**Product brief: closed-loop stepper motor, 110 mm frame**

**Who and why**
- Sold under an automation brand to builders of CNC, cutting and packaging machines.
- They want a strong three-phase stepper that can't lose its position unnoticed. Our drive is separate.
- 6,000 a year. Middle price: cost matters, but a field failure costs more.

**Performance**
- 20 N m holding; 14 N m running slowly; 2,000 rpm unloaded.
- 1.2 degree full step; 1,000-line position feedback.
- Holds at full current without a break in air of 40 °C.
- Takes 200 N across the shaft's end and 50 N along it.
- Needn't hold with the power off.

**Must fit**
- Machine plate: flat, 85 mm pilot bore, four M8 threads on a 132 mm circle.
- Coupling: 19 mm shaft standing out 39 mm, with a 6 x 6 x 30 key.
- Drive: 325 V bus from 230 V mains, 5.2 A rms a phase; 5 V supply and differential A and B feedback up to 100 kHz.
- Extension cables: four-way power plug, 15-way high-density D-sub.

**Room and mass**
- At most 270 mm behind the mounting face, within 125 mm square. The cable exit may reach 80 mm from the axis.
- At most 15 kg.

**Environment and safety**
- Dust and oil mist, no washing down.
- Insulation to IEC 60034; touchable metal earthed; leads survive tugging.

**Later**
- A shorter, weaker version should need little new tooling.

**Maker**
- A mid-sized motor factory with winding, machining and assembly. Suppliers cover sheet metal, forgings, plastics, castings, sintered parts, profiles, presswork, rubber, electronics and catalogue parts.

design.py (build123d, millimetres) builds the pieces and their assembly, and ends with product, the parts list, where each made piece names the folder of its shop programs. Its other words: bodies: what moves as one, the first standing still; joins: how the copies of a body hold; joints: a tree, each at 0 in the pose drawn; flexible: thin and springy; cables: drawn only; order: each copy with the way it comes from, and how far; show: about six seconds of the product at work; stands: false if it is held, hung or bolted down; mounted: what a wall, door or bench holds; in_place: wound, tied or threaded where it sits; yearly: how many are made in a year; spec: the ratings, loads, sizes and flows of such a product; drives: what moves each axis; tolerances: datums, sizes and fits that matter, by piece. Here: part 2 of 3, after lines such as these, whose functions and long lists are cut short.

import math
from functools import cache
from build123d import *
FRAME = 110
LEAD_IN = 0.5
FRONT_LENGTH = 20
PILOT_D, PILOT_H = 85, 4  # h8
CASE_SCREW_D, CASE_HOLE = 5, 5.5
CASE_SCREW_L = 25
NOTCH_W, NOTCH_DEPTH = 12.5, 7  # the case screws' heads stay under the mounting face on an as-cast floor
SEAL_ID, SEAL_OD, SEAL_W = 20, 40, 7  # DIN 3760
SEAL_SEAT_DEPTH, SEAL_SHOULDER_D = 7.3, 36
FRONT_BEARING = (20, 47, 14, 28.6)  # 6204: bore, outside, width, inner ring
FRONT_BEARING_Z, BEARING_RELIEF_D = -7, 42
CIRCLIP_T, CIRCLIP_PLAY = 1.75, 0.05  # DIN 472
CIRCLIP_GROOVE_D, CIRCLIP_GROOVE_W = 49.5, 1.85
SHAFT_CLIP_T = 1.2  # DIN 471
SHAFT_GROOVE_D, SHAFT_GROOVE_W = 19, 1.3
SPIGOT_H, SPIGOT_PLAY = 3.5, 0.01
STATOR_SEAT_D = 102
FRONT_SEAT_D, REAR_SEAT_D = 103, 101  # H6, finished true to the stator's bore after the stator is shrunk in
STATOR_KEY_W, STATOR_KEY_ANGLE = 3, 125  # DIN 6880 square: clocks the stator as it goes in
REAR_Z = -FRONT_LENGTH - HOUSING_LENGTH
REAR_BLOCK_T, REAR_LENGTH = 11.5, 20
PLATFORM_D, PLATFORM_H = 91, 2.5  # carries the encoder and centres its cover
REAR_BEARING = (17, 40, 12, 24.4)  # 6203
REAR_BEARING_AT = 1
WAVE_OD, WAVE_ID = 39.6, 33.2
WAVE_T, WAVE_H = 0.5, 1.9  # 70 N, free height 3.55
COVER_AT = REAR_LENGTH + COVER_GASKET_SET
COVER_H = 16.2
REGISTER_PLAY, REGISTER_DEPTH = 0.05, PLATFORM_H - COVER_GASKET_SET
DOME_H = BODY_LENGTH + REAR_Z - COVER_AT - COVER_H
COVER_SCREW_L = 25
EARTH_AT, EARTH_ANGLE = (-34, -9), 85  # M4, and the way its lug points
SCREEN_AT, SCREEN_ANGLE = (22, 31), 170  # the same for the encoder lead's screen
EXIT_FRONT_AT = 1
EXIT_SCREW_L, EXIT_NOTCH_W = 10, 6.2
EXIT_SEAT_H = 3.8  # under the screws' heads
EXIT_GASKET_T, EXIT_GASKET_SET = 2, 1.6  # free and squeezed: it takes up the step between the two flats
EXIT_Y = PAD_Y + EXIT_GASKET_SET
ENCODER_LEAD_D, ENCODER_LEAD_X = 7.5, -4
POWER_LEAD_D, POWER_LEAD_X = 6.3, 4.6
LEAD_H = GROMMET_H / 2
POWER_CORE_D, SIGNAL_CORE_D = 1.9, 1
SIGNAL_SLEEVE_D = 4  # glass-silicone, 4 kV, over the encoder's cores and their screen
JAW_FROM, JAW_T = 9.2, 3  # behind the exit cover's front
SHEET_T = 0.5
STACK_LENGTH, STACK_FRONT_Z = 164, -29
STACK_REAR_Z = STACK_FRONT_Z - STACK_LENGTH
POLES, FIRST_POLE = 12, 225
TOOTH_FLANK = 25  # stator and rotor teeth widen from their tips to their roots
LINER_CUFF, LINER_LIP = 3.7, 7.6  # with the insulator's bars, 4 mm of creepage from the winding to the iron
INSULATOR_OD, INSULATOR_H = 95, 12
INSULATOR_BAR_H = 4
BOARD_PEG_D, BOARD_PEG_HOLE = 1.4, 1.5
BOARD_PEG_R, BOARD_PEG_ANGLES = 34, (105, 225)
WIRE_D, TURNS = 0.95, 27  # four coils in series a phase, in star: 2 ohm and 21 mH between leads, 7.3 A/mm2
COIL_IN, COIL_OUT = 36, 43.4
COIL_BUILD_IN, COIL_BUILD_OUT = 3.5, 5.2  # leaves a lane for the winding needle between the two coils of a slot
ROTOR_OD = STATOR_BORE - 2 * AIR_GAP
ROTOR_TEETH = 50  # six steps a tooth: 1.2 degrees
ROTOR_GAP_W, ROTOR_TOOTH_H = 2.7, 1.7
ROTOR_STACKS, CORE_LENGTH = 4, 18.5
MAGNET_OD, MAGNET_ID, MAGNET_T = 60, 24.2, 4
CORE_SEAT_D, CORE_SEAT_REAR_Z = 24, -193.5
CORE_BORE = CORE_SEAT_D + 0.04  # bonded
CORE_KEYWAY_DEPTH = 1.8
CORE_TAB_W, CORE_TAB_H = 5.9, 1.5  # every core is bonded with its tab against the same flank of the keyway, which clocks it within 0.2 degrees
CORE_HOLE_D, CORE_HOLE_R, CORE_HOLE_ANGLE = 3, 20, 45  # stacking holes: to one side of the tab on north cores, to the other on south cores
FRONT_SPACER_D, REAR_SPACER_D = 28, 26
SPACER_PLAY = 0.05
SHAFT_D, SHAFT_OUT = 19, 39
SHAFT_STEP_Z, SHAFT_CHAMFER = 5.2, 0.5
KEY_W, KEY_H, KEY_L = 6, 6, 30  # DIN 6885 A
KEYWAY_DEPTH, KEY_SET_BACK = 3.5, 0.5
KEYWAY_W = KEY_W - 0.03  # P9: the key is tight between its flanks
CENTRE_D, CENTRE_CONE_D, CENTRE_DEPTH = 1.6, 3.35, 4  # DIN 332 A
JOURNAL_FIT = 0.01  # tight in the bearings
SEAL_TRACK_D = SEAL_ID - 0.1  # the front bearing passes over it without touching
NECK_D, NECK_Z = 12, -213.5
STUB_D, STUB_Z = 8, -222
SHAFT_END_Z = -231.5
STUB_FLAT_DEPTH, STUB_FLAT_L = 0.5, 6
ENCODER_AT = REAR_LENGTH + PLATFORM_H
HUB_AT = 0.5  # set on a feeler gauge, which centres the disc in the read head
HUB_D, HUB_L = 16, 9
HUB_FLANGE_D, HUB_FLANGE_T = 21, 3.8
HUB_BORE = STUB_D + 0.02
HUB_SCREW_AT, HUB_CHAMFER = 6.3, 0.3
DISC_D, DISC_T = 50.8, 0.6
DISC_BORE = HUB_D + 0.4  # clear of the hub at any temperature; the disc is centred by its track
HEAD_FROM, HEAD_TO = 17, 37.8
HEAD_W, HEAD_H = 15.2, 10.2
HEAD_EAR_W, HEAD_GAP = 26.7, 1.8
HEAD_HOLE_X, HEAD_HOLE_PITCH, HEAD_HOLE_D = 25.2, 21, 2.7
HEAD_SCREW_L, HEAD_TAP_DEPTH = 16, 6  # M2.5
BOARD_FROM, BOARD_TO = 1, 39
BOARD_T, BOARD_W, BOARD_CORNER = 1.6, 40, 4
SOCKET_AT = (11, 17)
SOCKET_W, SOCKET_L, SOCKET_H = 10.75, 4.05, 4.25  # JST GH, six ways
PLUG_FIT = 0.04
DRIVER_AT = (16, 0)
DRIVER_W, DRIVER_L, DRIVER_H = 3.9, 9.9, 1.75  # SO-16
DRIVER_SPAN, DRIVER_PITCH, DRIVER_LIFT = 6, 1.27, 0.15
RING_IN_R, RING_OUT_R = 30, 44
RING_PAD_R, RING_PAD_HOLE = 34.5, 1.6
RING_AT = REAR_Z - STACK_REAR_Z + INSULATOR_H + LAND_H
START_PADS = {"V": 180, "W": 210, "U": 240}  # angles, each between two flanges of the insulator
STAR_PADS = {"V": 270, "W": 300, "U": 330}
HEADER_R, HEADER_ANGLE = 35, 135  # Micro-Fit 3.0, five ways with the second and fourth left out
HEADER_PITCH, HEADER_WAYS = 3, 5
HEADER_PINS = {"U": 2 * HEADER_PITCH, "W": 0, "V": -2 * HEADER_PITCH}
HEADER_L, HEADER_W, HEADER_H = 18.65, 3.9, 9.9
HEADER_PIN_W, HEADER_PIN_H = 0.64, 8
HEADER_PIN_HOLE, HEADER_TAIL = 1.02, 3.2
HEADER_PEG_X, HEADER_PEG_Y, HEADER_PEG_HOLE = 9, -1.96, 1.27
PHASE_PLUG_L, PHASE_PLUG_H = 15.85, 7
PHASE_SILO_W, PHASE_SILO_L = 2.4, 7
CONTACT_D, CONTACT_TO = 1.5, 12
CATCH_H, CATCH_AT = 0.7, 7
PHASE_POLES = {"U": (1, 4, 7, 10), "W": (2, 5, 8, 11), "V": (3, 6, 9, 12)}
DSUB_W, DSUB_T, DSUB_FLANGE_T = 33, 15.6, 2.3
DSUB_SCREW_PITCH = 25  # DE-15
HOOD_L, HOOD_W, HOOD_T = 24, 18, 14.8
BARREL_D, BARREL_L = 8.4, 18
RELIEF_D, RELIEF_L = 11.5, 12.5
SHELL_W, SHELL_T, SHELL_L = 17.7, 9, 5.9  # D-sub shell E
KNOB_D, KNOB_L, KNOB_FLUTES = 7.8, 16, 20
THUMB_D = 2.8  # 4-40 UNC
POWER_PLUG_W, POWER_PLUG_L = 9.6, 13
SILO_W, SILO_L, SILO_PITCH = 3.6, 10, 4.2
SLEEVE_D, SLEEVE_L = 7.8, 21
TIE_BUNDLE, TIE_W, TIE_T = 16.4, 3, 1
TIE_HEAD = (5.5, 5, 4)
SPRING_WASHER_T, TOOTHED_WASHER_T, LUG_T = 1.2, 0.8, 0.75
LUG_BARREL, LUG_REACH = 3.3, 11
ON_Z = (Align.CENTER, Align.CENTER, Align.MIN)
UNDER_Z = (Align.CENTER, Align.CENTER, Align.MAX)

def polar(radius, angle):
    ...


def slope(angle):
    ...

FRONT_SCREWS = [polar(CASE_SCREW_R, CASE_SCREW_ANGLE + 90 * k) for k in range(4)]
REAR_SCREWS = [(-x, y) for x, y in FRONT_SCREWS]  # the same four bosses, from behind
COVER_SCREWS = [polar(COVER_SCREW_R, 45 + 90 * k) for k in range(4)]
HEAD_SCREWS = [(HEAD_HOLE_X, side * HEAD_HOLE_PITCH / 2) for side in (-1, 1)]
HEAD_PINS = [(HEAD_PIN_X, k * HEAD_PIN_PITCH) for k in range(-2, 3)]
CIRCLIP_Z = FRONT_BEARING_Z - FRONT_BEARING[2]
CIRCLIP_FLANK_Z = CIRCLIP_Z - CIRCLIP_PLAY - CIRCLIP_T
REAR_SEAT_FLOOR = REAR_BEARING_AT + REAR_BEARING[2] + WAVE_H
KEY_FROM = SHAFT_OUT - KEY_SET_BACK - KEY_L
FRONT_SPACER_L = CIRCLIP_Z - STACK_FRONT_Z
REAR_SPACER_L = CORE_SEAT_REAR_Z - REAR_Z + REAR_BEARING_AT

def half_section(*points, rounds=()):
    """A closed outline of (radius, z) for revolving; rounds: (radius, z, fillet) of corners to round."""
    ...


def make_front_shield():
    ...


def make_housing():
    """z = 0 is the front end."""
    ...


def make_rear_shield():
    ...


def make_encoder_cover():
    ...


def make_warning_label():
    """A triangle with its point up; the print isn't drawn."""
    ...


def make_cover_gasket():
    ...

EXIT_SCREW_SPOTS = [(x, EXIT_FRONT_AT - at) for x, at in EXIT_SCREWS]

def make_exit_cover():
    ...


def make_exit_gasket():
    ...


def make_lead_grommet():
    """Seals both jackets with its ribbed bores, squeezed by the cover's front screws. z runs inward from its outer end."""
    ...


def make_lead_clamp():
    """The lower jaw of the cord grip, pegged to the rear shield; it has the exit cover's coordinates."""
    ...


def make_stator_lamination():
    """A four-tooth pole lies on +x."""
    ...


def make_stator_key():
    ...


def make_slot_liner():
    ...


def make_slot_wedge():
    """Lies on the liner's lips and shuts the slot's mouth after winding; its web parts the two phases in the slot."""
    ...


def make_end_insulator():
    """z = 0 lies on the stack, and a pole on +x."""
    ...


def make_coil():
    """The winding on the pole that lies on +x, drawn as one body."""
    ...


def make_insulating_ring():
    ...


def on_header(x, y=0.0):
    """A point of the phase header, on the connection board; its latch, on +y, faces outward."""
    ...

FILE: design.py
def make_connection_board():
    """Three quarters of a ring over the rear coil ends: the phase header, the coils' terminals and the star point."""
    with BuildPart() as board:
        with BuildSketch():
            Circle(RING_OUT_R)
            Circle(RING_IN_R, mode=Mode.SUBTRACT)
            Rectangle(FRAME, FRAME, align=(Align.MIN, Align.MIN), mode=Mode.SUBTRACT)
            with Locations(*[polar(BOARD_PEG_R, a) for a in BOARD_PEG_ANGLES]):
                Circle(BOARD_PEG_HOLE / 2, mode=Mode.SUBTRACT)
            with Locations(*[polar(RING_PAD_R, a) for pads in (START_PADS, STAR_PADS) for a in pads.values()]):
                Circle(RING_PAD_HOLE / 2, mode=Mode.SUBTRACT)
            with Locations(*[on_header(x) for x in HEADER_PINS.values()]):
                Circle(HEADER_PIN_HOLE / 2, mode=Mode.SUBTRACT)
            with Locations(*[on_header(side * HEADER_PEG_X, HEADER_PEG_Y) for side in (-1, 1)]):
                Circle(HEADER_PEG_HOLE / 2, mode=Mode.SUBTRACT)
        extrude(amount=BOARD_T)
    return board.part


def phase_silos(plane, play=0.0):
    """The five contact tubes of the phase plug; the first has a cut corner, which keys it."""
    with BuildSketch(plane) as silos:
        with GridLocations(HEADER_PITCH, 1, HEADER_WAYS, 1):
            Rectangle(PHASE_SILO_W + play, PHASE_SILO_W + play)
        chamfer(silos.vertices().group_by(Axis.X)[0].sort_by(Axis.Y)[0], 0.7)
    return silos.sketch


def make_phase_header():
    """z = 0 stands on the board."""
    with BuildPart() as header:
        Box(HEADER_L, HEADER_W, HEADER_H, align=ON_Z)
        with Locations(*[(side * (HEADER_L / 2 - 0.6), HEADER_PEG_Y) for side in (-1, 1)]):
            Box(1.2, 1.1, HEADER_H, align=ON_Z)
        extrude(phase_silos(Plane.XY.offset(HEADER_H), 0.15), amount=-PHASE_SILO_L - 0.3, mode=Mode.SUBTRACT)
        with BuildSketch(Plane.YZ):
            Polygon((HEADER_W / 2, CATCH_AT), (HEADER_W / 2 + CATCH_H, CATCH_AT), (HEADER_W / 2, CATCH_AT + 2), align=None)  # for the plug's latch
        extrude(amount=0.7, both=True)
        with Locations(*[(x, 0) for x in HEADER_PINS.values()]):
            Box(HEADER_PIN_W, HEADER_PIN_W, HEADER_H, align=ON_Z, mode=Mode.SUBTRACT)
        with Locations(*[(side * HEADER_PEG_X, HEADER_PEG_Y) for side in (-1, 1)]):
            Cylinder(HEADER_PEG_HOLE / 2 - 0.05, HEADER_TAIL, align=UNDER_Z)
    return header.part


def make_header_pin():
    with BuildPart() as pin:
        with Locations((0, 0, -HEADER_TAIL)):
            Box(HEADER_PIN_W, HEADER_PIN_W, HEADER_TAIL + HEADER_PIN_H, align=ON_Z)
        chamfer(pin.edges().filter_by(Plane.XY), 0.15)
    return pin.part


def make_plug_contact():
    """Grips a pin of the header, in whose coordinates it stands; the core is crimped in its upper end."""
    with BuildPart() as contact:
        with BuildSketch(Plane.XY.offset(CONTACT_TO)):
            Circle(CONTACT_D / 2)
            Rectangle(HEADER_PIN_W, HEADER_PIN_W, mode=Mode.SUBTRACT)
        extrude(amount=HEADER_H - PHASE_SILO_L + 0.5 - CONTACT_TO)
    return contact.part


def make_phase_plug():
    """In the header's coordinates."""
    end, side = HEADER_H + PHASE_PLUG_H, HEADER_W / 2
    arm, root, hook = side + CATCH_H + 0.1, end - 3, CATCH_AT - 0.05
    with BuildPart() as plug:
        with Locations((0, 0, HEADER_H)):
            Box(PHASE_PLUG_L, HEADER_W, PHASE_PLUG_H, align=ON_Z)
        extrude(phase_silos(Plane.XY.offset(HEADER_H)), amount=-PHASE_SILO_L)
        with Locations((0, 0, end)):
            with GridLocations(HEADER_PITCH, 1, HEADER_WAYS, 1):
                CounterBoreHole(CONTACT_D / 2, POWER_CORE_D / 2 + 0.05, end - CONTACT_TO, end)
        # Latch, with its thumb pad
        with BuildSketch(Plane.YZ):
            Polygon((side + 0.1, hook), (side + 0.1, hook - 0.6), (arm, hook - 1.6), (arm + 0.8, hook - 1.6), (arm + 0.8, root + 1), (arm + 1.8, end),
                    (arm + 1, end), (arm, root + 1), (side, root + 1), (side, root), (arm, root), (arm, hook), align=None)
        extrude(amount=1.7, both=True)
    return plug.part


# ================================================================ Rotor

# Diameter of each step, and the station where it ends, from the rear end forward
FRONT_JOURNAL, REAR_JOURNAL = FRONT_BEARING[0] + JOURNAL_FIT, REAR_BEARING[0] + JOURNAL_FIT
SHAFT_STEPS = [(STUB_D, STUB_Z), (NECK_D, NECK_Z), (REAR_JOURNAL, CORE_SEAT_REAR_Z), (CORE_SEAT_D, STACK_FRONT_Z),
               (FRONT_JOURNAL, FRONT_BEARING_Z + SHAFT_GROOVE_W), (SEAL_TRACK_D, SHAFT_STEP_Z), (SHAFT_D, SHAFT_OUT)]


def shaft_outline():
    """(radius, z) from the rear end to the front end, with a lead-in at each step."""
    c = SHAFT_CHAMFER
    points = [(STUB_D / 2 - c, SHAFT_END_Z), (STUB_D / 2, SHAFT_END_Z + c)]
    for (d, z), (next_d, _) in zip(SHAFT_STEPS, SHAFT_STEPS[1:]):
        if next_d > d:
            points += [(d / 2, z), (next_d / 2 - c, z), (next_d / 2, z + c)]
        else:
            points += [(d / 2, z - c), *[(d / 2 - c, z)] * (d - next_d > 3 * c), (next_d / 2, z)]
    return points + [(SHAFT_D / 2, SHAFT_OUT - c), (SHAFT_D / 2 - c, SHAFT_OUT)]


def make_shaft():
    """z = 0 is the mounting face."""
    cone = (CENTRE_CONE_D - CENTRE_D) / 2 / slope(30)
    centre = [(CENTRE_CONE_D / 2, 0), (CENTRE_D / 2, cone), (CENTRE_D / 2, CENTRE_DEPTH), (0, CENTRE_DEPTH + CENTRE_D / 2 * slope(31))]
    with BuildPart() as shaft:
        revolve(half_section(*[(r, SHAFT_END_Z + deep) for r, deep in reversed(centre)], *shaft_outline(),
                             *[(r, SHAFT_OUT - deep) for r, deep in centre]), Axis.Z)
        # Circlip groove in front of the locating bearing
        with BuildSketch(Plane.XY.offset(FRONT_BEARING_Z)):
            Circle(CORE_SEAT_D / 2)
            Circle(SHAFT_GROOVE_D / 2, mode=Mode.SUBTRACT)
        extrude(amount=SHAFT_GROOVE_W, mode=Mode.SUBTRACT)
        # Output keyway, open to the end
        with BuildSketch(Plane((0, SHAFT_D / 2 - KEYWAY_DEPTH, 0), x_dir=(0, 0, 1), z_dir=(0, 1, 0))):
            with Locations((KEY_FROM, 0)):
                SlotOverall(KEY_L + KEY_W, KEYWAY_W, align=(Align.MIN, Align.CENTER))
        extrude(amount=KEY_H, mode=Mode.SUBTRACT)
        # Keyway that drives and clocks the cores, and the flat for the encoder hub's set screw
        with Locations((0, CORE_SEAT_D / 2 - CORE_KEYWAY_DEPTH, CORE_SEAT_REAR_Z)):
            Box(KEY_W, KEY_H, STACK_FRONT_Z - CORE_SEAT_REAR_Z, align=(Align.CENTER, Align.MIN, Align.MIN), mode=Mode.SUBTRACT)
        with Locations((0, STUB_D / 2 - STUB_FLAT_DEPTH, SHAFT_END_Z)):
            Box(STUB_D, STUB_D, STUB_FLAT_L, align=(Align.CENTER, Align.MIN, Align.MIN), mode=Mode.SUBTRACT)
    return shaft.part


def rotor_rim(od=ROTOR_OD):
    """A tooth stands a quarter pitch beside the tab, so that a core turned over is offset by half a pitch."""
    with BuildSketch() as rim:
        Circle(od / 2)
        with PolarLocations(ROTOR_OD / 2, ROTOR_TEETH, 90 - 90 / ROTOR_TEETH):
            Trapezoid(ROTOR_GAP_W + 2 * ROTOR_TOOTH_H * slope(TOOTH_FLANK), 2 * ROTOR_TOOTH_H, 90 - TOOTH_FLANK, rotation=90, mode=Mode.SUBTRACT)
    return rim.sketch


def rotor_bore():
    with BuildSketch() as bore:
        Circle(CORE_BORE / 2)
        with Locations((0, CORE_SEAT_D / 2)):
            Rectangle(CORE_TAB_W, 2 * CORE_TAB_H, mode=Mode.SUBTRACT)
    return bore.sketch


def make_rotor_lamination():
    with BuildPart() as lamination:
        extrude(rotor_rim(), amount=SHEET_T / 2, both=True)
        extrude(rotor_bore(), amount=SHEET_T, both=True, mode=Mode.SUBTRACT)
        with PolarLocations(CORE_HOLE_R, 2, CORE_HOLE_ANGLE):
            Hole(CORE_HOLE_D / 2)
    return lamination.part


def make_magnet_ring():
    with BuildPart() as magnet:
        Cylinder(MAGNET_OD / 2, MAGNET_T)
        Hole(MAGNET_ID / 2)
        chamfer(magnet.edges().filter_by(GeomType.CIRCLE), 0.2)
    return magnet.part


def spacer(outside, journal, length):
    with BuildPart() as ring:
        Cylinder(outside / 2, length, align=ON_Z)
        Hole((journal + SPACER_PLAY) / 2)
        chamfer(ring.edges().filter_by(GeomType.CIRCLE), LEAD_IN)
    return ring.part


def make_front_spacer():
    return spacer(FRONT_SPACER_D, FRONT_BEARING[0], FRONT_SPACER_L)


def make_rear_spacer():
    return spacer(REAR_SPACER_D, REAR_BEARING[0], REAR_SPACER_L)


# ================================================================ Encoder


def make_disc_hub():
    with BuildPart() as hub:
        Cylinder(HUB_FLANGE_D / 2, HUB_FLANGE_T, align=ON_Z)
        Cylinder(HUB_D / 2, HUB_L, align=ON_Z)
        Hole(HUB_BORE / 2)
        chamfer(hub.edges().filter_by(GeomType.CIRCLE).filter_by(lambda e: abs(e.center().Z - HUB_FLANGE_T) > 0.1), HUB_CHAMFER)
        with BuildSketch(Plane.XZ):
            with Locations((0, HUB_SCREW_AT)):
                Circle(3 / 2)  # M3 set screw
        extrude(amount=-HUB_D, mode=Mode.SUBTRACT)
    return hub.part


def make_code_disc():
    with BuildPart() as disc:
        with BuildSketch():
            Circle(DISC_D / 2)
            Circle(DISC_BORE / 2, mode=Mode.SUBTRACT)
        extrude(amount=DISC_T)
    return disc.part


def make_read_head():
    """Light source and detector face each other across the disc; the origin is the shaft's axis."""
    with BuildPart() as head:
        with BuildSketch():
            with Locations((HEAD_FROM, 0)):
                RectangleRounded(HEAD_TO - HEAD_FROM, HEAD_W, 1.5, align=(Align.MIN, Align.CENTER))
            with Locations((HEAD_HOLE_X, 0)):
                SlotOverall(HEAD_EAR_W, HEAD_EAR_W - HEAD_HOLE_PITCH, rotation=90)
            with Locations((HEAD_HOLE_X, 0)):
                Rectangle(5, HEAD_HOLE_PITCH, align=(Align.MIN, Align.CENTER))
            with Locations(*HEAD_SCREWS):
                Circle(HEAD_HOLE_D / 2, mode=Mode.SUBTRACT)
        extrude(amount=HEAD_H)
        with Locations((0, 0, HUB_AT + HUB_FLANGE_T + DISC_T / 2)):
            Cylinder(DISC_D / 2 + 0.4, HEAD_GAP, mode=Mode.SUBTRACT)
            Box(2 * (HEAD_HOLE_X - HEAD_HOLE_D / 2 - 0.5), 2 * HEAD_EAR_W, HEAD_GAP, mode=Mode.SUBTRACT)
        with Locations(*[(x, y, HEAD_H) for x, y in HEAD_PINS]):
            Box(0.6, 0.6, BOARD_T + 1, align=ON_Z)
    return head.part


def make_encoder_board():
    with BuildPart() as board:
        with BuildSketch():
            with Locations((BOARD_FROM, 0)):
                RectangleRounded(BOARD_TO - BOARD_FROM, BOARD_W, BOARD_CORNER, align=(Align.MIN, Align.CENTER))
            with Locations(*HEAD_SCREWS):
                Circle(HEAD_HOLE_D / 2, mode=Mode.SUBTRACT)
            with Locations(*HEAD_PINS):
                Circle(0.5, mode=Mode.SUBTRACT)
        extrude(amount=BOARD_T)
    return board.part


def make_encoder_socket():
    """Its mouth faces +y."""
    with BuildPart() as socket:
        Box(SOCKET_W, SOCKET_L, SOCKET_H, align=ON_Z)
        with Locations((0, 0.8, 0.6)):
            Box(SOCKET_W - 2, SOCKET_L, SOCKET_H - 1.2, align=ON_Z, mode=Mode.SUBTRACT)
    return socket.part


def make_line_driver():
    """Its sixteen legs stand on the board."""
    leg = (DRIVER_SPAN - DRIVER_W) / 2 + 0.05
    with BuildPart() as driver:
        with Locations((0, 0, DRIVER_LIFT)):
            Box(DRIVER_W, DRIVER_L, DRIVER_H - DRIVER_LIFT, align=ON_Z)
        with GridLocations(DRIVER_SPAN - leg, DRIVER_PITCH, 2, 8):
            Box(leg, 0.4, 0.9, align=ON_Z)
    return driver.part


def make_encoder_inner_plug():
    with BuildPart() as plug:
        with Locations((0, 0.8 - SOCKET_L / 2, 0.6 - PLUG_FIT / 2)):
            Box(SOCKET_W - 2 + PLUG_FIT, 5.7, SOCKET_H - 1.2 + PLUG_FIT, align=(Align.CENTER, Align.MIN, Align.MIN))
        with Locations((0, SOCKET_L / 2 + 0.2, SOCKET_H - 0.6)):
            Box(4, 2.2, 0.8, align=(Align.CENTER, Align.MIN, Align.MIN))  # latch
    return plug.part


# ================================================================ Standard parts


def make_cap_screw(d=CASE_SCREW_D, length=CASE_SCREW_L, head=8.5, key=4):
    with BuildPart() as screw:
        Cylinder(head / 2, d, align=ON_Z)
        chamfer(screw.edges().sort_by(Axis.Z)[-1], 0.4)
        Cylinder(d / 2, length, align=UNDER_Z)
        chamfer(screw.edges().sort_by(Axis.Z)[0], 0.6)
        with BuildSketch(Plane.XY.offset(d)):
            RegularPolygon(key / 2, 6, major_radius=False)
        extrude(amount=-0.55 * d, mode=Mode.SUBTRACT)
    return screw.part


def make_pan_screw(d, length):
    head, high = {2.5: (5, 2.1), 3: (5.6, 2.4), 4: (8, 3.1)}[d]
    with BuildPart() as screw:
        Cylinder(head / 2, high, align=ON_Z)
        fillet(screw.edges().sort_by(Axis.Z)[-1], 0.55 * high)
        Cylinder(d / 2, length, align=UNDER_Z)
        chamfer(screw.edges().sort_by(Axis.Z)[0], 0.12 * d)
        with BuildSketch(Plane.XY.offset(high)):
            Rectangle(d, 0.22 * d)
            Rectangle(0.22 * d, d)
        extrude(amount=-0.6 * high, mode=Mode.SUBTRACT)
    return screw.part


def make_set_screw(d=3, length=4):
    with BuildPart() as screw:
        Cylinder(d / 2, length, align=UNDER_Z)
        chamfer(screw.edges().sort_by(Axis.Z)[0], 0.12 * d)
        with BuildSketch():
            RegularPolygon(d / 4, 6, major_radius=False)
        extrude(amount=-d / 2, mode=Mode.SUBTRACT)
    return screw.part


def make_spring_washer(outside=9.2, inside=5.1):
    with BuildPart() as washer:
        Cylinder(outside / 2, SPRING_WASHER_T, align=ON_Z)
        Hole(inside / 2)
        with Locations(Location((outside / 2, 0, SPRING_WASHER_T / 2), (30, 0, 0))):
            Box(outside / 2, 0.3, 4 * SPRING_WASHER_T, mode=Mode.SUBTRACT)
    return washer.part


def make_toothed_washer(outside=8, inside=4.3):
    with BuildPart() as washer:
        with BuildSketch():
            Circle(outside / 2)
            Circle(inside / 2, mode=Mode.SUBTRACT)
            with PolarLocations(outside / 2, 11):
                Rectangle(1.8, 0.5, mode=Mode.SUBTRACT)
        extrude(amount=TOOTHED_WASHER_T)
    return washer.part


def make_earth_lug(ring=8, hole=4.3, barrel=LUG_BARREL, reach=LUG_REACH):
    """The wire leaves along +x."""
    with BuildPart() as lug:
        with BuildSketch():
            Circle(ring / 2)
            Rectangle(7, 0.85 * barrel, align=(Align.MIN, Align.CENTER))
            Circle(hole / 2, mode=Mode.SUBTRACT)
        extrude(amount=LUG_T)
        with BuildSketch(Plane.YZ.offset(reach)):
            with Locations((0, barrel / 2)):
                Circle(barrel / 2)
                Circle(barrel / 2 - LUG_T, mode=Mode.SUBTRACT)
        extrude(amount=-4.8)
    return lug.part


def ball_row(bore, outside, width, play=0.0):
    """Section of the ring that the balls sweep."""
    with BuildSketch(Plane.XZ) as row:
        with Locations(((bore + outside) / 4, width / 2)):
            Circle(0.15 * (outside - bore) + play)
    return row.sketch


def make_inner_ring(bore, outside, width, ring):
    with BuildPart() as inner:
        Cylinder(ring / 2, width, align=ON_Z)
        Hole(bore / 2)
        chamfer(inner.edges().filter_by(GeomType.CIRCLE).group_by(SortBy.RADIUS)[0], 0.6)
        revolve(ball_row(bore, outside, width, 0.03), Axis.Z, mode=Mode.SUBTRACT)
    return inner.part


def make_outer_ring(bore, outside, width, ring):
    """With balls, cage and both shields."""
    r, shield, gap, c = outside / 2, outside / 2 - 3, ring / 2 + 0.05, 0.6
    with BuildPart() as outer:
        revolve(half_section((gap, 0.3), (shield, 0.3), (shield, 0), (r - c, 0), (r, c), (r, width - c), (r - c, width),
                             (shield, width), (shield, width - 0.3), (gap, width - 0.3)), Axis.Z)
        revolve(ball_row(bore, outside, width), Axis.Z)
    return outer.part


def make_circlip(lug=6.4, wide=4.4, hole=2.5, gap=7.3):
    outer = CIRCLIP_GROOVE_D / 2
    reach, across = outer - lug + hole, gap / 2 + hole
    turn = math.asin(across / reach)
    with BuildPart() as ring:
        with BuildSketch() as flat:
            Circle(outer + wide)
            with Locations((0, -0.2 * wide)):
                Circle(outer - 0.8 * wide, mode=Mode.SUBTRACT)
            with Locations(Location((0, 0), math.degrees(turn))):
                with Locations((-gap / 4, -outer)):
                    Rectangle(2 * hole + gap / 2, 2 * lug)
            mirror(about=Plane.YZ)
            Circle(outer, mode=Mode.INTERSECT)
            Rectangle(gap, 2 * outer, align=(Align.CENTER, Align.MAX), mode=Mode.SUBTRACT)
            fillet(flat.vertices(), 0.2 * wide)
            with Locations(*[(side * across, -reach * math.cos(turn)) for side in (-1, 1)]):
                Circle(hole / 2, mode=Mode.SUBTRACT)
        extrude(amount=CIRCLIP_T)
    return ring.part


def make_shaft_circlip(lug=4, wide=2.6, hole=2, gap=3.6):
    inner, across = SHAFT_GROOVE_D / 2, (gap + lug) / 2
    with BuildPart() as ring:
        with BuildSketch() as flat:
            with Locations((0, 0.2 * wide)):
                Circle(inner + 0.8 * wide)
            with Locations((-across, -0.6 * inner), (across, -0.6 * inner)):
                Rectangle(lug, inner + lug, align=(Align.CENTER, Align.MAX))
            Circle(inner + lug, mode=Mode.INTERSECT)
            Circle(inner, mode=Mode.SUBTRACT)
            Rectangle(gap, inner + 2 * lug, align=(Align.CENTER, Align.MAX), mode=Mode.SUBTRACT)
            fillet(flat.vertices(), 0.15 * wide)
            with Locations(*[(side * across, -math.sqrt((inner + lug - hole) ** 2 - across**2)) for side in (-1, 1)]):
                Circle(hole / 2, mode=Mode.SUBTRACT)
        extrude(amount=SHAFT_CLIP_T)
    return ring.part


def make_wave_washer():
    wave = (WAVE_H - WAVE_T) / 2
    rims = [Edge.make_spline([(*polar(d / 2, a), wave + wave * math.cos(math.radians(3 * a))) for a in range(0, 360, 10)], periodic=True)
            for d in (WAVE_ID, WAVE_OD)]
    with BuildPart() as washer:
        extrude(Face.make_surface_from_curves(*rims), amount=WAVE_T, dir=(0, 0, 1))
    return washer.part


def make_shaft_seal():
    """The open side, with the garter spring, faces +z."""
    r, outer, w = SEAL_TRACK_D / 2, SEAL_OD / 2, SEAL_W
    with BuildPart() as seal:
        revolve(half_section((outer - 0.7, 0), (outer, 0.7), (outer, w - 0.5), (outer - 0.5, w), (outer - 2.4, w), (outer - 2.8, w - 0.4),
                             (outer - 2.8, 2), (r + 2.2, 2), (r + 2, 3), (r + 2.4, 5.2), (r + 3.2, 5.6), (r + 3.2, 6.3), (r + 2.8, 6.7),
                             (r + 1.4, 6.7), (r, 5), (r + 1.2, 2), (r, 0.7), (r, 0.3), (r + 1.5, 0)), Axis.Z)
        with Locations((0, 0, 4.4)):
            Torus(r + 2.9, 0.8)
        with PolarLocations(outer - 3.6, 8, 22.5):
            with Locations((0, 0, 2)):
                Box(2.4, 1, 2.5, align=ON_Z)
    return seal.part


def make_key():
    with BuildPart() as key:
        with BuildSketch():
            SlotOverall(KEY_L, KEY_W)
        extrude(amount=KEY_H)
        chamfer(key.faces().filter_by(Plane.XY).edges(), 0.3)
    return key.part


# ================================================================ Lead ends


def make_encoder_plug_hood():
    """x runs from the flange toward the lead."""
    with BuildPart() as hood:
        with BuildSketch(Plane.YZ):
            RectangleRounded(HOOD_W, HOOD_T, 2)
        extrude(amount=HOOD_L)
        fillet(hood.faces().sort_by(Axis.X)[-1].edges(), 1.5)
        with BuildSketch(Plane.YZ):
            SlotCenterToCenter(DSUB_SCREW_PITCH, BARREL_D)
        extrude(amount=BARREL_L)
        with BuildSketch(Plane.YZ):
            RectangleRounded(DSUB_W, DSUB_T, 1)
        extrude(amount=DSUB_FLANGE_T)
        # Label recess and grip grooves on both faces
        with Locations((0, 0, HOOD_T / 2), (0, 0, -HOOD_T / 2)):
            with Locations((8.5, 0)):
                Box(9, 10, 0.6, mode=Mode.SUBTRACT)
            with Locations((18, 0)):
                with GridLocations(1.9, 1, 4, 1):
                    Box(0.8, 10, 1, mode=Mode.SUBTRACT)
        # Ribbed strain relief
        with Locations(Plane.YZ.offset(HOOD_L)):
            Cone(RELIEF_D / 2 - 1.2, RELIEF_D / 2 - 1.5, RELIEF_L, align=ON_Z)
            with Locations(*[(0, 0, RELIEF_L - 3.2 * k) for k in range(4)]):
                Cylinder(RELIEF_D / 2, 1.9, align=UNDER_Z)
            Box(RELIEF_D - 0.6, 2, RELIEF_L - 1, align=ON_Z)
        with BuildSketch(Plane.YZ):
            with GridLocations(DSUB_SCREW_PITCH, 1, 2, 1):
                Circle(THUMB_D / 2)
        extrude(amount=BARREL_L, mode=Mode.SUBTRACT)
    return hood.part


def make_encoder_plug_shell():
    with BuildPart() as shell:
        for wall, mode in ((0, Mode.ADD), (0.4, Mode.SUBTRACT)):
            with BuildSketch(Plane.YZ.offset(-wall)) as d_shape:
                Trapezoid(SHELL_W + 1 - 2 * wall, SHELL_T - 2 * wall, 80, rotation=180)
                fillet(d_shape.vertices(), 2.6 - wall)
            extrude(amount=-SHELL_L, mode=mode)
        with BuildSketch(Plane.YZ):
            with Locations((-0.57, 1.98), (0.57, 0), (-0.57, -1.98)):
                with GridLocations(2.29, 1, 5, 1):
                    Circle(0.38)
        extrude(amount=0.8 - SHELL_L)
    return shell.part


def make_thumbscrew():
    with BuildPart() as screw:
        with BuildSketch(Plane.YZ.offset(BARREL_L + 0.5)):
            Circle(KNOB_D / 2)
            with PolarLocations(KNOB_D / 2, KNOB_FLUTES):
                Circle(0.25, mode=Mode.SUBTRACT)
        extrude(amount=KNOB_L)
        with BuildSketch(Plane.YZ):
            Circle(THUMB_D / 2)
        extrude(amount=BARREL_L + 0.5)
        with Locations((BARREL_L + 0.5 + KNOB_L, 0, 0)):
            Box(2, 0.9, KNOB_D - 2, mode=Mode.SUBTRACT)
    return screw.part


def make_power_plug():
    """x runs from the wire side toward the four keyed contact tubes."""
    with BuildPart() as plug:
        with BuildSketch(Plane.YZ):
            RectangleRounded(POWER_PLUG_W, POWER_PLUG_W, 0.5)
        extrude(amount=POWER_PLUG_L)
        with BuildSketch(Plane.YZ):
            RectangleRounded(POWER_PLUG_W + 1.4, POWER_PLUG_W + 1.4, 0.5)
        extrude(amount=1)
        with BuildSketch(Plane.YZ.offset(POWER_PLUG_L)) as silos:
            with GridLocations(SILO_PITCH, SILO_PITCH, 2, 2):
                Rectangle(SILO_W, SILO_W)
            chamfer(silos.vertices().group_by(Axis.Y)[0], 0.8)
        extrude(amount=SILO_L)
        with BuildSketch(Plane.YZ.offset(POWER_PLUG_L + SILO_L)):
            with GridLocations(SILO_PITCH, SILO_PITCH, 2, 2):
                Circle(1.2)
        extrude(amount=-POWER_PLUG_L - SILO_L, mode=Mode.SUBTRACT)
        # Latch, on the side
        with Locations((POWER_PLUG_L - 2, -POWER_PLUG_W / 2, 0)):
            Box(2, 2.4, 3.5, align=(Align.CENTER, Align.MAX, Align.CENTER))
            with Locations((1, -1.9, 0)):
                Box(16, 1, 3.5)
    return plug.part


def make_shrink_sleeve():
    with BuildPart() as sleeve:
        bore = POWER_LEAD_D / 2
        revolve(half_section((bore, 0), (bore + 0.4, 0), (bore + 0.4, 5), (SLEEVE_D / 2, 8), (SLEEVE_D / 2, 14), (bore + 0.3, SLEEVE_L),
                             (bore, SLEEVE_L)), Axis.Z)
    return sleeve.part


def make_cable_tie():
    """The bundle runs along z, and the head lies on +y."""
    r = TIE_BUNDLE / 2
    with BuildPart() as tie:
        with Locations((0, r, 0)):
            Box(TIE_HEAD[0], TIE_HEAD[2], TIE_HEAD[1], align=(Align.CENTER, Align.MIN, Align.CENTER))
        fillet(tie.edges().filter_by(Axis.Y), 0.8)
        with Locations((0, r + TIE_HEAD[2], 0)):
            Box(2 * TIE_T, 2, TIE_W + 0.6, mode=Mode.SUBTRACT)
            Box(TIE_T, 2, TIE_W)  # the tail, cut off
        with BuildSketch():
            Circle(r + TIE_T)
            Circle(r, mode=Mode.SUBTRACT)
        extrude(amount=TIE_W / 2, both=True)
    return tie.part


# ================================================================ Places

AXIS_Z = FRAME / 2

MOTOR = Location(Plane((0, 0, AXIS_Z), x_dir=(0, 1, 0), z_dir=(1, 0, 0)))  # the shaft points along +x
BACK = MOTOR * Pos(0, 0, REAR_Z) * Rot(0, 180, 0)  # from the housing's rear end, looking rearward
ENCODER = BACK * Pos(0, 0, ENCODER_AT)
ENCODER_BOARD = ENCODER * Pos(0, 0, HEAD_H)
EXIT = BACK * Pos(0, EXIT_Y, EXIT_FRONT_AT) * Rot(-90, 0, 0)
STACK = BACK * Pos(0, 0, REAR_Z - STACK_REAR_Z) * Rot(0, 0, FIRST_POLE)  # the stack's rear face, with pole 1 on x
STACK_FRONT = STACK * Pos(0, 0, -STACK_LENGTH) * Rot(180, 0, 0)
EARTH = ENCODER * Pos(*EARTH_AT) * Rot(0, 0, EARTH_ANGLE)
SCREEN = ENCODER * Pos(*SCREEN_AT) * Rot(0, 0, SCREEN_ANGLE)
HEADER = BACK * Pos(*on_header(0), RING_AT + BOARD_T) * Rot(0, 0, HEADER_ANGLE - 90)
STATOR_SHEETS, CORE_SHEETS = round(STACK_LENGTH / SHEET_T), round(CORE_LENGTH / SHEET_T)
STACK_PITCH = 2 * CORE_LENGTH + MAGNET_T
MAGNETS = [STACK_FRONT_Z - (k + 0.5) * STACK_PITCH for k in range(ROTOR_STACKS)]
# Front face of each core and whether it is a south core, which lies turned over; stacks meet with like poles
CORES = [(STACK_FRONT_Z - k * STACK_PITCH - n * (CORE_LENGTH + MAGNET_T), (k + n) % 2) for k in range(ROTOR_STACKS) for n in (0, 1)]

DSUB = Pos(-223.4, -49.5, 119.2) * Rot(0, 0, 42) * Rot(0, -8, 0) * Rot(-11, 0, 0)
POWER_PLUG = Pos(-205.5, -22.5, 135) * Rot(0, 0, 219) * Rot(0, -12, 0) * Rot(8, 0, 0)
SLEEVE = Pos(-189, -4, 128.5) * Rot(0, 0, 225) * Rot(0, 70, 0)
TIE_X = -172
TIE_PLANE = Pos(TIE_X, 0, FRAME + TIE_T + TIE_BUNDLE / 2 - AXIS_Z) * MOTOR
TIE = TIE_PLANE * Rot(0, 0, -50)


def spot(place, point, way=None):
    """A point of a cable, and its direction, given in the coordinates of a place."""
    at = (place * Pos(*point)).position
    ahead = [] if way is None else [[round(v, 3) for v in ((place * Pos(*point) * Pos(*way)).position - at).normalized()]]
    return ["frame", [round(v, 2) for v in at], *ahead]


def wire(d, finish, *spots):
    """A cable through the spots; where no direction is given it runs from the spot before to the next."""
    spots = list(spots)
    for k, s in enumerate(spots):
        if len(s) == 2:
            here = Vector(s[1])
            legs = [(Vector(spots[n][1]) - here).normalized() * (n - k) for n in (k - 1, k + 1) if 0 <= n < len(spots)]
            spots[k] = [*s, [round(v, 3) for v in sum(legs, Vector()).normalized()]]
    return {"d": d, "finish": finish, "through": spots}


def free(*points):
    return [["frame", list(p)] for p in points]


def through_tie(angle, d, way):
    return spot(TIE_PLANE, (*polar((TIE_BUNDLE - d) / 2, angle), 0), (0, 0, way))


def cables():
    jacket_end = -JAW_FROM - JAW_T - 1
    found = [
        wire(ENCODER_LEAD_D, "black rubber", spot(EXIT, (ENCODER_LEAD_X, jacket_end, LEAD_H), (0, 1, 0)), spot(EXIT, (ENCODER_LEAD_X, 3, LEAD_H), (0, 1, 0)),
             through_tie(300, ENCODER_LEAD_D, 1),
             *free((-158, -3, 114.5), (-142.5, -23, 114), (-126, -35, 114), (-110.5, -33, 114.5), (-101, -21, 115.5), (-101.5, -5, 118),
                   (-113.5, 6.5, 120), (-135, 8.5, 122), (-154, 3, 124)),
             through_tie(115, ENCODER_LEAD_D, -1), *free((-184, -7, 123.5)), spot(DSUB, (HOOD_L + RELIEF_L, 0, 0), (-1, 0, 0))),
        wire(POWER_LEAD_D, "black rubber", spot(EXIT, (POWER_LEAD_X, jacket_end, LEAD_H), (0, 1, 0)), spot(EXIT, (POWER_LEAD_X, 3, LEAD_H), (0, 1, 0)),
             through_tie(207, POWER_LEAD_D, 1),
             *free((-159.5, -7, 120.5), (-147, -13, 127.5), (-133, -24, 131), (-118, -30, 132), (-102, -23, 129.5), (-92, -9, 124.5), (-92, 9, 119),
                   (-105, 19, 116.5), (-124.5, 20, 116.5), (-148.5, 13.5, 118.5)),
             through_tie(27, POWER_LEAD_D, -1), spot(SLEEVE, (0, 0, 0), (0, 0, 1)), spot(SLEEVE, (0, 0, SLEEVE_L - 0.5), (0, 0, 1))),
    ]
    # The four cores of the power lead, at its outer plug
    colours = {"U": "red plastic", "W": "black plastic", "V": "blue plastic", "earth": "#c8c020 plastic"}
    ways = {"V": (-1, -1), "U": (-1, 1), "W": (1, -1), "earth": (1, 1)}  # ways 1 to 4, row by row
    for core, (a, b) in ways.items():
        found.append(wire(POWER_CORE_D, colours[core], spot(SLEEVE, (-b, a, SLEEVE_L - 4), (0, 0, 1)),
                          spot(POWER_PLUG, (3, a * SILO_PITCH / 2, b * SILO_PITCH / 2), (1, 0, 0))))
    # Inside they run on one side of the partition and down the notch: three to the phase plug, and the earth core, the longest, to its lug
    lead_y, jacket_at, plug_end = EXIT_Y + LEAD_H, EXIT_FRONT_AT - jacket_end, HEADER_H + PHASE_PLUG_H
    runs = {"U": ((-1, -1), [(3.5, 54, 23), (-1, 42, 24.5), (-3.5, 38.5, 27), (-15, 32, 33.5)]),
            "W": ((1, -1), [(6, 52.5, 23.5), (3, 41, 24), (-5, 36, 26), (-18.5, 28, 34.5)]),
            "V": ((-1, 1), [(4, 54, 25.5), (1, 41, 26), (-5, 35, 28.5), (-22, 22.5, 35.5)]),
            "earth": ((1, 1), [(6, 53, 25.5), (3.5, 41, 26), (-5, 32, 28), (-18, 21.5, 31.5), (-28.5, 13, 30)])}
    for core, ((a, b), points) in runs.items():
        if core in HEADER_PINS:
            end = [spot(HEADER, (HEADER_PINS[core], 0, z), (0, 0, -1)) for z in (plug_end, CONTACT_TO)]
        else:
            end = [spot(EARTH, (LUG_REACH, 0, TOOTHED_WASHER_T + LUG_BARREL / 2), (-1, 0, 0))]
        found.append(wire(POWER_CORE_D, colours[core], spot(BACK, (POWER_LEAD_X + a, lead_y + b, jacket_at), (0, 0, 1)), *[spot(BACK, p) for p in points], *end))
    # On the other side the encoder's cores stay in their screen, under a sleeve, which passes clear over the mains cores and ends near their plug
    sleeve_end, onward = (6, 33, 36), (0.7, -1, 0.15)
    found.append(wire(SIGNAL_SLEEVE_D, "white fabric", spot(BACK, (ENCODER_LEAD_X, lead_y, jacket_at), (0, 0, 1)),
                      spot(BACK, (-3.5, 57.5, 23)), spot(BACK, (-2, 43, 30.5)), spot(BACK, sleeve_end, onward)))
    found.append(wire(SIGNAL_CORE_D, "tin", spot(BACK, (*sleeve_end[:2], sleeve_end[2] - 1.2), (0, -0.5, -1)), spot(BACK, (6.5, 32.5, 27.5)),
                      spot(SCREEN, (LUG_REACH, 0, TOOTHED_WASHER_T + LUG_BARREL / 2), (-1, 0, 0))))
    # 0 V, B+, B-, A-, A+, +5 V
    for k, colour in enumerate(("white", "yellow", "green", "blue", "black", "red")):
        across, up = SIGNAL_CORE_D * (k // 2 - 1), SIGNAL_CORE_D * (k % 2 - 0.2)
        found.append(wire(SIGNAL_CORE_D, f"{colour} plastic", spot(BACK, (sleeve_end[0] + across, sleeve_end[1], sleeve_end[2] + up), onward),
                          spot(ENCODER_BOARD, (SOCKET_AT[0] + 1.25 * (k - 2.5), SOCKET_AT[1] + 4.5, BOARD_T + SOCKET_H / 2), (0, -1, 0))))
    # Each phase is one wire: from its terminal, round its four poles, to the star point
    stack_at = REAR_Z - STACK_REAR_Z
    for k, (phase, poles) in enumerate(PHASE_POLES.items()):
        r = COIL_IN + 2 + 1.5 * k
        top = stack_at + INSULATOR_BAR_H + COIL_BUILD_IN + (COIL_BUILD_OUT - COIL_BUILD_IN) * (r - COIL_IN) / (COIL_OUT - COIL_IN)
        angles = [FIRST_POLE - (pole - 1) * 360 / POLES for pole in poles]
        for a, b in zip(angles, angles[1:]):
            over = [spot(BACK, (*polar(r, a + (b - a) * n / 6), stack_at + INSULATOR_H - 1)) for n in range(1, 6)]
            found.append(wire(WIRE_D, "copper", spot(BACK, (*polar(r, a), top + WIRE_D / 2)), *over, spot(BACK, (*polar(r, b), top + WIRE_D / 2))))
        for pole, pad in ((angles[0], START_PADS[phase]), (angles[-1], STAR_PADS[phase])):
            found.append(wire(WIRE_D, "copper", spot(BACK, (*polar(COIL_IN + 0.6, (pole % 360 + 3 * pad) / 4), stack_at + INSULATOR_BAR_H + 2), (0, 0, 1)),
                              spot(BACK, (*polar(RING_PAD_R, pad), RING_AT), (0, 0, 1))))
    return found


if __name__ == "__main__":
    stator_lamination, rotor_lamination = make_stator_lamination(), make_rotor_lamination()
    liner, wedge, coil, insulator, film = make_slot_liner(), make_slot_wedge(), make_coil(), make_end_insulator(), make_insulating_ring()
    magnet, toothed_washer, lug, earth_screw = make_magnet_ring(), make_toothed_washer(), make_earth_lug(), make_pan_screw(4, 8)
    header_pin, plug_contact = make_header_pin(), make_plug_contact()
    slots = [STACK * Pos(0, 0, -STACK_LENGTH - LINER_CUFF) * Rot(0, 0, -(k + 0.5) * 360 / POLES) for k in range(POLES)]
    case_screw, spring_washer, thumbscrew = make_cap_screw(), make_spring_washer(), make_thumbscrew()
    cover_screw, exit_screw, head_screw = make_pan_screw(4, COVER_SCREW_L), make_pan_screw(3, EXIT_SCREW_L), make_pan_screw(2.5, HEAD_SCREW_L)
    case_seats = [MOTOR * Pos(x, y, -NOTCH_DEPTH) for x, y in FRONT_SCREWS] + [BACK * Pos(x, y, REAR_BLOCK_T) for x, y in REAR_SCREWS]
    assembly = Compound(children=[
        MOTOR * Pos(0, 0, -FRONT_LENGTH) * make_housing(),  # Housing-1
        MOTOR * make_front_shield(),  # Front shield-1
        BACK * make_rear_shield(),  # Rear shield-1
        *[seat * spring_washer for seat in case_seats],  # Spring washer
        *[seat * Pos(0, 0, SPRING_WASHER_T) * case_screw for seat in case_seats],  # Case screw
        *[STACK * Pos(0, 0, -(k + 1) * SHEET_T) * stator_lamination for k in range(STATOR_SHEETS)],  # Stator lamination
        MOTOR * Rot(0, 0, STATOR_KEY_ANGLE) * Pos(STATOR_SEAT_D / 2, 0, STACK_REAR_Z) * make_stator_key(),  # Stator key-1
        *[slot * liner for slot in slots],  # Slot liner
        *[slot * wedge for slot in slots],  # Slot wedge
        *[end * insulator for end in (STACK, STACK_FRONT)],  # End insulator
        *[STACK * Pos(0, 0, -STACK_LENGTH / 2) * Rot(0, 0, -k * 360 / POLES) * coil for k in range(POLES)],  # Coil
        *[end * Pos(0, 0, INSULATOR_H) * film for end in (STACK, STACK_FRONT)],  # Insulating ring
        BACK * Pos(0, 0, RING_AT) * make_connection_board(),  # Connection board-1
        HEADER * make_phase_header(),  # Phase header-1
        *[HEADER * Pos(x, 0) * header_pin for x in HEADER_PINS.values()],  # Phase header pin
        HEADER * make_phase_plug(),  # Phase plug-1
        *[HEADER * Pos(x, 0) * plug_contact for x in HEADER_PINS.values()],  # Phase plug contact
        MOTOR * make_shaft(),  # Shaft-1
        *[MOTOR * Pos(0, 0, z - (k + 0.5) * SHEET_T) * Rot(0, 180 * south, 0) * rotor_lamination for z, south in CORES for k in range(CORE_SHEETS)],  # Rotor lamination
        *[MOTOR * Pos(0, 0, z) * Rot(0, 180 * (k % 2), 0) * magnet for k, z in enumerate(MAGNETS)],  # Magnet ring
        MOTOR * Pos(0, 0, STACK_FRONT_Z) * make_front_spacer(),  # Front spacer-1
        MOTOR * Pos(0, 0, CORE_SEAT_REAR_Z - REAR_SPACER_L) * make_rear_spacer(),  # Rear spacer-1
        MOTOR * Pos(0, 0, CIRCLIP_Z) * make_inner_ring(*FRONT_BEARING),  # Front bearing inner ring-1
        MOTOR * Pos(0, 0, CIRCLIP_Z) * make_outer_ring(*FRONT_BEARING),  # Front bearing outer ring-1
        MOTOR * Pos(0, 0, CIRCLIP_FLANK_Z) * make_circlip(),  # Circlip-1
        MOTOR * Pos(0, 0, FRONT_BEARING_Z) * make_shaft_circlip(),  # Shaft circlip-1
        BACK * Pos(0, 0, REAR_BEARING_AT) * make_inner_ring(*REAR_BEARING),  # Rear bearing inner ring-1
        BACK * Pos(0, 0, REAR_BEARING_AT) * make_outer_ring(*REAR_BEARING),  # Rear bearing outer ring-1
        BACK * Pos(0, 0, REAR_SEAT_FLOOR - WAVE_H) * make_wave_washer(),  # Wave washer-1
        MOTOR * Pos(0, 0, PILOT_H - SEAL_SEAT_DEPTH) * make_shaft_seal(),  # Shaft seal-1
        Pos(KEY_FROM + KEY_L / 2, 0, AXIS_Z + SHAFT_D / 2 - KEYWAY_DEPTH) * make_key(),  # Key-1
        ENCODER * Pos(0, 0, HUB_AT) * make_disc_hub(),  # Disc hub-1
        ENCODER * Pos(0, 0, HUB_AT + HUB_FLANGE_T) * make_code_disc(),  # Encoder code disc-1
        ENCODER * Pos(0, STUB_D / 2 - STUB_FLAT_DEPTH + 4, HUB_AT + HUB_SCREW_AT) * Rot(-90, 0, 0) * make_set_screw(),  # Hub set screw, thread lock-1
        ENCODER * make_read_head(),  # Encoder read head-1
        ENCODER_BOARD * make_encoder_board(),  # Encoder board-1
        ENCODER_BOARD * Pos(*SOCKET_AT, BOARD_T) * make_encoder_socket(),  # Encoder socket-1
        ENCODER_BOARD * Pos(*DRIVER_AT, BOARD_T) * make_line_driver(),  # Line driver-1
        ENCODER_BOARD * Pos(*SOCKET_AT, BOARD_T) * make_encoder_inner_plug(),  # Encoder inner plug-1
        *[ENCODER_BOARD * Pos(x, y, BOARD_T) * head_screw for x, y in HEAD_SCREWS],  # Read head screw, thread lock
        *[stud * toothed_washer for stud in (EARTH, SCREEN)],  # Toothed washer
        *[stud * Pos(0, 0, TOOTHED_WASHER_T) * lug for stud in (EARTH, SCREEN)],  # Earth lug
        *[stud * Pos(0, 0, TOOTHED_WASHER_T + LUG_T) * earth_screw for stud in (EARTH, SCREEN)],  # Earth screw
        BACK * Pos(0, 0, REAR_LENGTH) * make_cover_gasket(),  # Cover gasket-1
        BACK * Pos(0, 0, COVER_AT) * make_encoder_cover(),  # Encoder cover-1
        BACK * Pos(0, 0, COVER_AT + COVER_H + DOME_H) * make_warning_label(),  # Warning label-1
        *[BACK * Pos(x, y, COVER_AT + COVER_H) * cover_screw for x, y in COVER_SCREWS],  # Cover screw, thread lock
        EXIT * Pos(0, 0, -EXIT_GASKET_SET) * make_exit_gasket(),  # Exit gasket-1
        BACK * Pos(0, EXIT_Y + LEAD_H, EXIT_FRONT_AT) * make_lead_grommet(),  # Lead grommet-1
        EXIT * make_lead_clamp(),  # Lead clamp-1
        EXIT * make_exit_cover(),  # Cable exit cover-1
        *[EXIT * Pos(x, y, EXIT_SEAT_H) * exit_screw for x, y in EXIT_SCREW_SPOTS],  # Exit cover screw, thread lock
        DSUB * make_encoder_plug_hood(),  # Encoder plug hood-1
        DSUB * make_encoder_plug_shell(),  # Encoder plug shell-1
        *[DSUB * Pos(0, side * DSUB_SCREW_PITCH / 2, 0) * thumbscrew for side in (-1, 1)],  # Encoder plug thumbscrew
        POWER_PLUG * make_power_plug(),  # Power plug-1
        SLEEVE * make_shrink_sleeve(),  # Shrink sleeve-1
        TIE * make_cable_tie(),  # Cable tie-1
    ])


def copies(name, count):
    return [f"{name}-{k + 1}" for k in range(count)]


def put(way, travel, *names):
    return {"put": list(names), "from": list(way), "travel": travel}


def stacked(sheets, way):
    return [{"put": sheets[:1]}, *[put(way, 5, sheet) for sheet in sheets[1:]]]


FROM_FRONT, FROM_REAR, FROM_ABOVE = (1, 0, 0), (-1, 0, 0), (0, 0, 1)
STATOR_STACK = copies("Stator lamination", STATOR_SHEETS)
ROTOR_SHEETS = copies("Rotor lamination", len(CORES) * CORE_SHEETS)
ROTOR_CORES = [ROTOR_SHEETS[k * CORE_SHEETS:(k + 1) * CORE_SHEETS] for k in range(len(CORES))]
LINERS, WEDGES, COILS = copies("Slot liner", POLES), copies("Slot wedge", POLES), copies("Coil", POLES)
RINGS = copies("Magnet ring", ROTOR_STACKS)
CASE_SCREWS, SPRING_WASHERS = copies("Case screw", 8), copies("Spring washer", 8)
DSUB_NAME = "moulded high-density D-sub plug DE-15, male, with thumbscrews, 5 V"
HEADER_NAME = "board header Micro-Fit 3.0, upright, five ways with three gold pins, 600 V 8.5 A, 125 C"
PHASE_PLUG_NAME = "crimp plug Micro-Fit 3.0, five ways with three gold contacts, latched, 600 V 8.5 A, 125 C"
PINS, CONTACTS = copies("Phase header pin", len(HEADER_PINS)), copies("Phase plug contact", len(HEADER_PINS))
BLACK = "#30343a paint"
FRONT_SPIGOT = [(FRONT_SEAT_D - SPIGOT_PLAY) / 2, 0, -FRONT_LENGTH - SPIGOT_H / 2]
REAR_SPIGOT = [(REAR_SEAT_D - SPIGOT_PLAY) / 2, 0, -SPIGOT_H / 2]
REGISTER = [*polar((PLATFORM_D + REGISTER_PLAY) / 2, 45), REGISTER_DEPTH / 2]

rotor_steps = [{"put": ["Shaft-1"]}, put(FROM_FRONT, 75, "Front spacer-1")]
for k, core in enumerate(ROTOR_CORES):
    rotor_steps += [{"group": f"core {k + 1}", "steps": stacked(core, FROM_REAR)}, put(FROM_REAR, 210, f"@core {k + 1}")]
    rotor_steps += [put(FROM_REAR, 210, RINGS[k // 2])] * (k % 2 == 0)
rotor_steps += [put(FROM_REAR, 45, "Rear spacer-1"), put(FROM_REAR, 35, "Rear bearing inner ring-1", "Rear bearing outer ring-1")]

product = {
    "name": "Closed-loop three-phase hybrid stepper motor, 110 mm frame, 20 N m",
    "yearly": 6000,
    "pieces": {
        "Housing": {"folder": "housing", "material": "aluminium 6063-T6", "finish": BLACK},
        # The front one is painted black all round, with only its mounting face and pilot left bright
        "Front shield": {"folder": "front_shield", "material": "aluminium A356", "finish": "aluminium", "inside": BLACK},
        "Rear shield": {"folder": "rear_shield", "material": "aluminium A356", "finish": BLACK},
        "Encoder cover": {"folder": "encoder_cover", "material": "aluminium A380", "finish": BLACK},
        "Cable exit cover": {"folder": "exit_cover", "material": "aluminium A380", "finish": BLACK},
        "Cover gasket": {"folder": "cover_gasket", "material": "rubber NBR", "finish": "black rubber"},
        "Exit gasket": {"folder": "exit_gasket", "material": "rubber NBR", "finish": "black rubber"},
        "Lead grommet": {"folder": "lead_grommet", "material": "rubber NBR", "finish": "black rubber"},
        "Lead clamp": {"folder": "lead_clamp", "material": "PA6-GF30 V0", "finish": "black plastic"},
        "Stator lamination": {"folder": "stator_lamination", "material": "electrical steel M400-50A", "finish": "steel"},
        "Slot liner": {"folder": "slot_liner", "material": "PET", "finish": "white plastic"},
        "Slot wedge": {"folder": "slot_wedge", "material": "PET", "finish": "white plastic"},
        "Stator key": {"folder": "stator_key", "material": "steel C45", "finish": "bright steel"},
        "End insulator": {"folder": "end_insulator", "material": "PA6-GF30 V0", "finish": "white plastic"},
        "Insulating ring": {"folder": "insulating_ring", "material": "PET", "finish": "white plastic"},
        "Connection board": {"folder": "connection_board", "material": "FR4", "finish": "green plastic"},
        "Shaft": {"folder": "shaft", "material": "stainless steel 303", "finish": "stainless steel"},
        "Rotor lamination": {"folder": "rotor_lamination", "material": "electrical steel M400-50A", "finish": "steel"},
        "Front spacer": {"folder": "front_spacer", "material": "stainless steel 303", "finish": "stainless steel"},
        "Rear spacer": {"folder": "rear_spacer", "material": "stainless steel 303", "finish": "stainless steel"},
        "Disc hub": {"folder": "disc_hub", "material": "aluminium 6061-T6", "finish": "aluminium"},
        "Encoder board": {"folder": "encoder_board", "material": "FR4", "finish": "green plastic"},
        # Only the wire is bought: each coil is needle wound on its pole, and drawn as one body
        "Coil": {"bought": f"enamelled copper winding wire {WIRE_D} mm, class F, {TURNS} turns, 5.2 A", "material": "copper", "finish": "copper", "grams": 65},
        "Magnet ring": {"bought": f"ring magnet {MAGNET_OD} x {MAGNET_ID} x {MAGNET_T}, magnetised along, neodymium N40SH", "material": "neodymium", "finish": "nickel", "grams": 71},
        # Both bearings are shielded and greased for life, C3; balls, cage and shields are drawn with the outer ring
        "Front bearing inner ring": {"bought": "BEARING 6204"},
        "Front bearing outer ring": {"bought": "BEARING 6204"},
        "Rear bearing inner ring": {"bought": "BEARING 6203"},
        "Rear bearing outer ring": {"bought": "BEARING 6203"},
        "Circlip": {"bought": "bore circlip DIN 472 47 x 1.75, groove 49.5 x 1.85", "material": "spring steel", "finish": "blackened spring steel", "grams": 6.5, "flexible": True},
        "Shaft circlip": {"bought": "shaft circlip DIN 471 20 x 1.2, groove 19 x 1.3", "material": "spring steel", "finish": "blackened spring steel", "grams": 1.3, "flexible": True},
        "Wave washer": {"bought": "wave spring washer for bearing 6203, 39.6 x 33.2 x 0.5, 70 N", "material": "spring steel", "finish": "bright steel", "grams": 1.4, "flexible": True},
        "Shaft seal": {"bought": "rotary shaft seal 20 x 40 x 7, type AS, nbr", "material": "rubber", "finish": "#1f4440 rubber", "grams": 13},
        "Key": {"bought": "parallel key DIN6885 A 6 x 6 x 30, steel C45", "material": "steel C45", "finish": "bright steel", "grams": 8.1},
        "Case screw": {"bought": f"ISO4762 M5x{CASE_SCREW_L}", "finish": "blackened steel"},
        "Spring washer": {"bought": "spring lock washer M5, DIN 127 B, 5.1 x 9.2 x 1.2", "material": "spring steel", "finish": "blackened steel", "grams": 0.4},
        "Cover screw, thread lock": {"bought": f"ISO7045 M4x{COVER_SCREW_L}", "finish": "blackened steel"},
        "Exit cover screw, thread lock": {"bought": f"ISO7045 M3x{EXIT_SCREW_L}", "finish": "blackened steel"},
        "Read head screw, thread lock": {"bought": f"ISO7045 M2.5x{HEAD_SCREW_L}"},
        "Hub set screw, thread lock": {"bought": "ISO4026 M3x4"},
        "Earth screw": {"bought": "ISO7045 M4x8"},
        "Toothed washer": {"bought": "serrated lock washer DIN 6798 A 4.3", "material": "spring steel", "finish": "zinc steel", "grams": 0.2},
        "Earth lug": {"bought": "crimp ring terminal M4, bare, 0.5-1.5 mm2", "material": "copper, tinned", "finish": "tin", "grams": 0.6},
        "Encoder code disc": {"bought": "optical encoder code disc 50.8 mm, 1000 lines, chrome on glass", "material": "glass", "finish": "clear", "grams": 2.7},
        "Encoder read head": {"bought": "optical encoder read head module, two channels, 1000 lines, 5 V 40 mA, 100 kHz", "material": "PBT-GF30", "finish": "black plastic", "grams": 4},
        "Line driver": {"bought": "RS-422 line driver, four channels, SO-16, 5 V, -40 to 125 C", "material": "FR4", "finish": "black plastic", "grams": 0.15},  # moulded epoxy
        "Encoder socket": {"bought": "board socket JST GH SM06B-GHS-TB, six ways, 1 A", "material": "PA6", "finish": "#e8e2cc plastic", "grams": 0.3},
        "Encoder inner plug": {"bought": "crimp plug JST GHR-06V-S, six ways, 1 A", "material": "PA6", "finish": "white plastic", "grams": 0.2},
        "Encoder plug hood": {"bought": DSUB_NAME, "material": "PVC", "finish": "#30343a plastic", "grams": 14},
        "Encoder plug shell": {"bought": DSUB_NAME, "material": "steel", "finish": "nickel", "grams": 1.3},
        "Encoder plug thumbscrew": {"bought": DSUB_NAME, "material": "steel", "finish": "#30343a plastic", "grams": 2},
        "Power plug": {"bought": "crimp plug Mini-Fit Jr., four ways, 4.2 mm pitch, 600 V 9 A", "material": "PA6", "finish": "#e8e6d4 plastic", "grams": 3},
        "Phase header": {"bought": HEADER_NAME, "material": "LCP", "finish": "black plastic", "grams": 0.9},
        "Phase header pin": {"bought": HEADER_NAME, "material": "brass", "finish": "gold", "grams": 0.04},
        "Phase plug": {"bought": PHASE_PLUG_NAME, "material": "PBT", "finish": "black plastic", "grams": 0.7},
        "Phase plug contact": {"bought": PHASE_PLUG_NAME, "material": "phosphor bronze", "finish": "gold", "grams": 0.1},
        "Warning label": {"bought": "warning label, hot surface, ISO 7010 W017, polyester, 35 mm wide, 150 C", "material": "PET", "finish": "yellow plastic", "grams": 0.2},
        "Shrink sleeve": {"bought": "heat-shrink sleeve 9.5 mm, polyolefin", "material": "HDPE", "finish": "#30343a plastic", "grams": 0.3},  # cross-linked
        "Cable tie": {"bought": "cable tie 3 x 100, nylon, 80 N", "material": "pa66", "finish": "#30343a plastic", "grams": 0.3, "flexible": True},
    },
    "bodies": {
        "frame": ["Housing-1"],
        "rotor": ["Shaft-1", *ROTOR_SHEETS, *RINGS, "Front spacer-1", "Rear spacer-1", "Front bearing inner ring-1", "Rear bearing inner ring-1",
                  "Shaft circlip-1", "Key-1", "Disc hub-1", "Encoder code disc-1", "Hub set screw, thread lock-1"],
    },
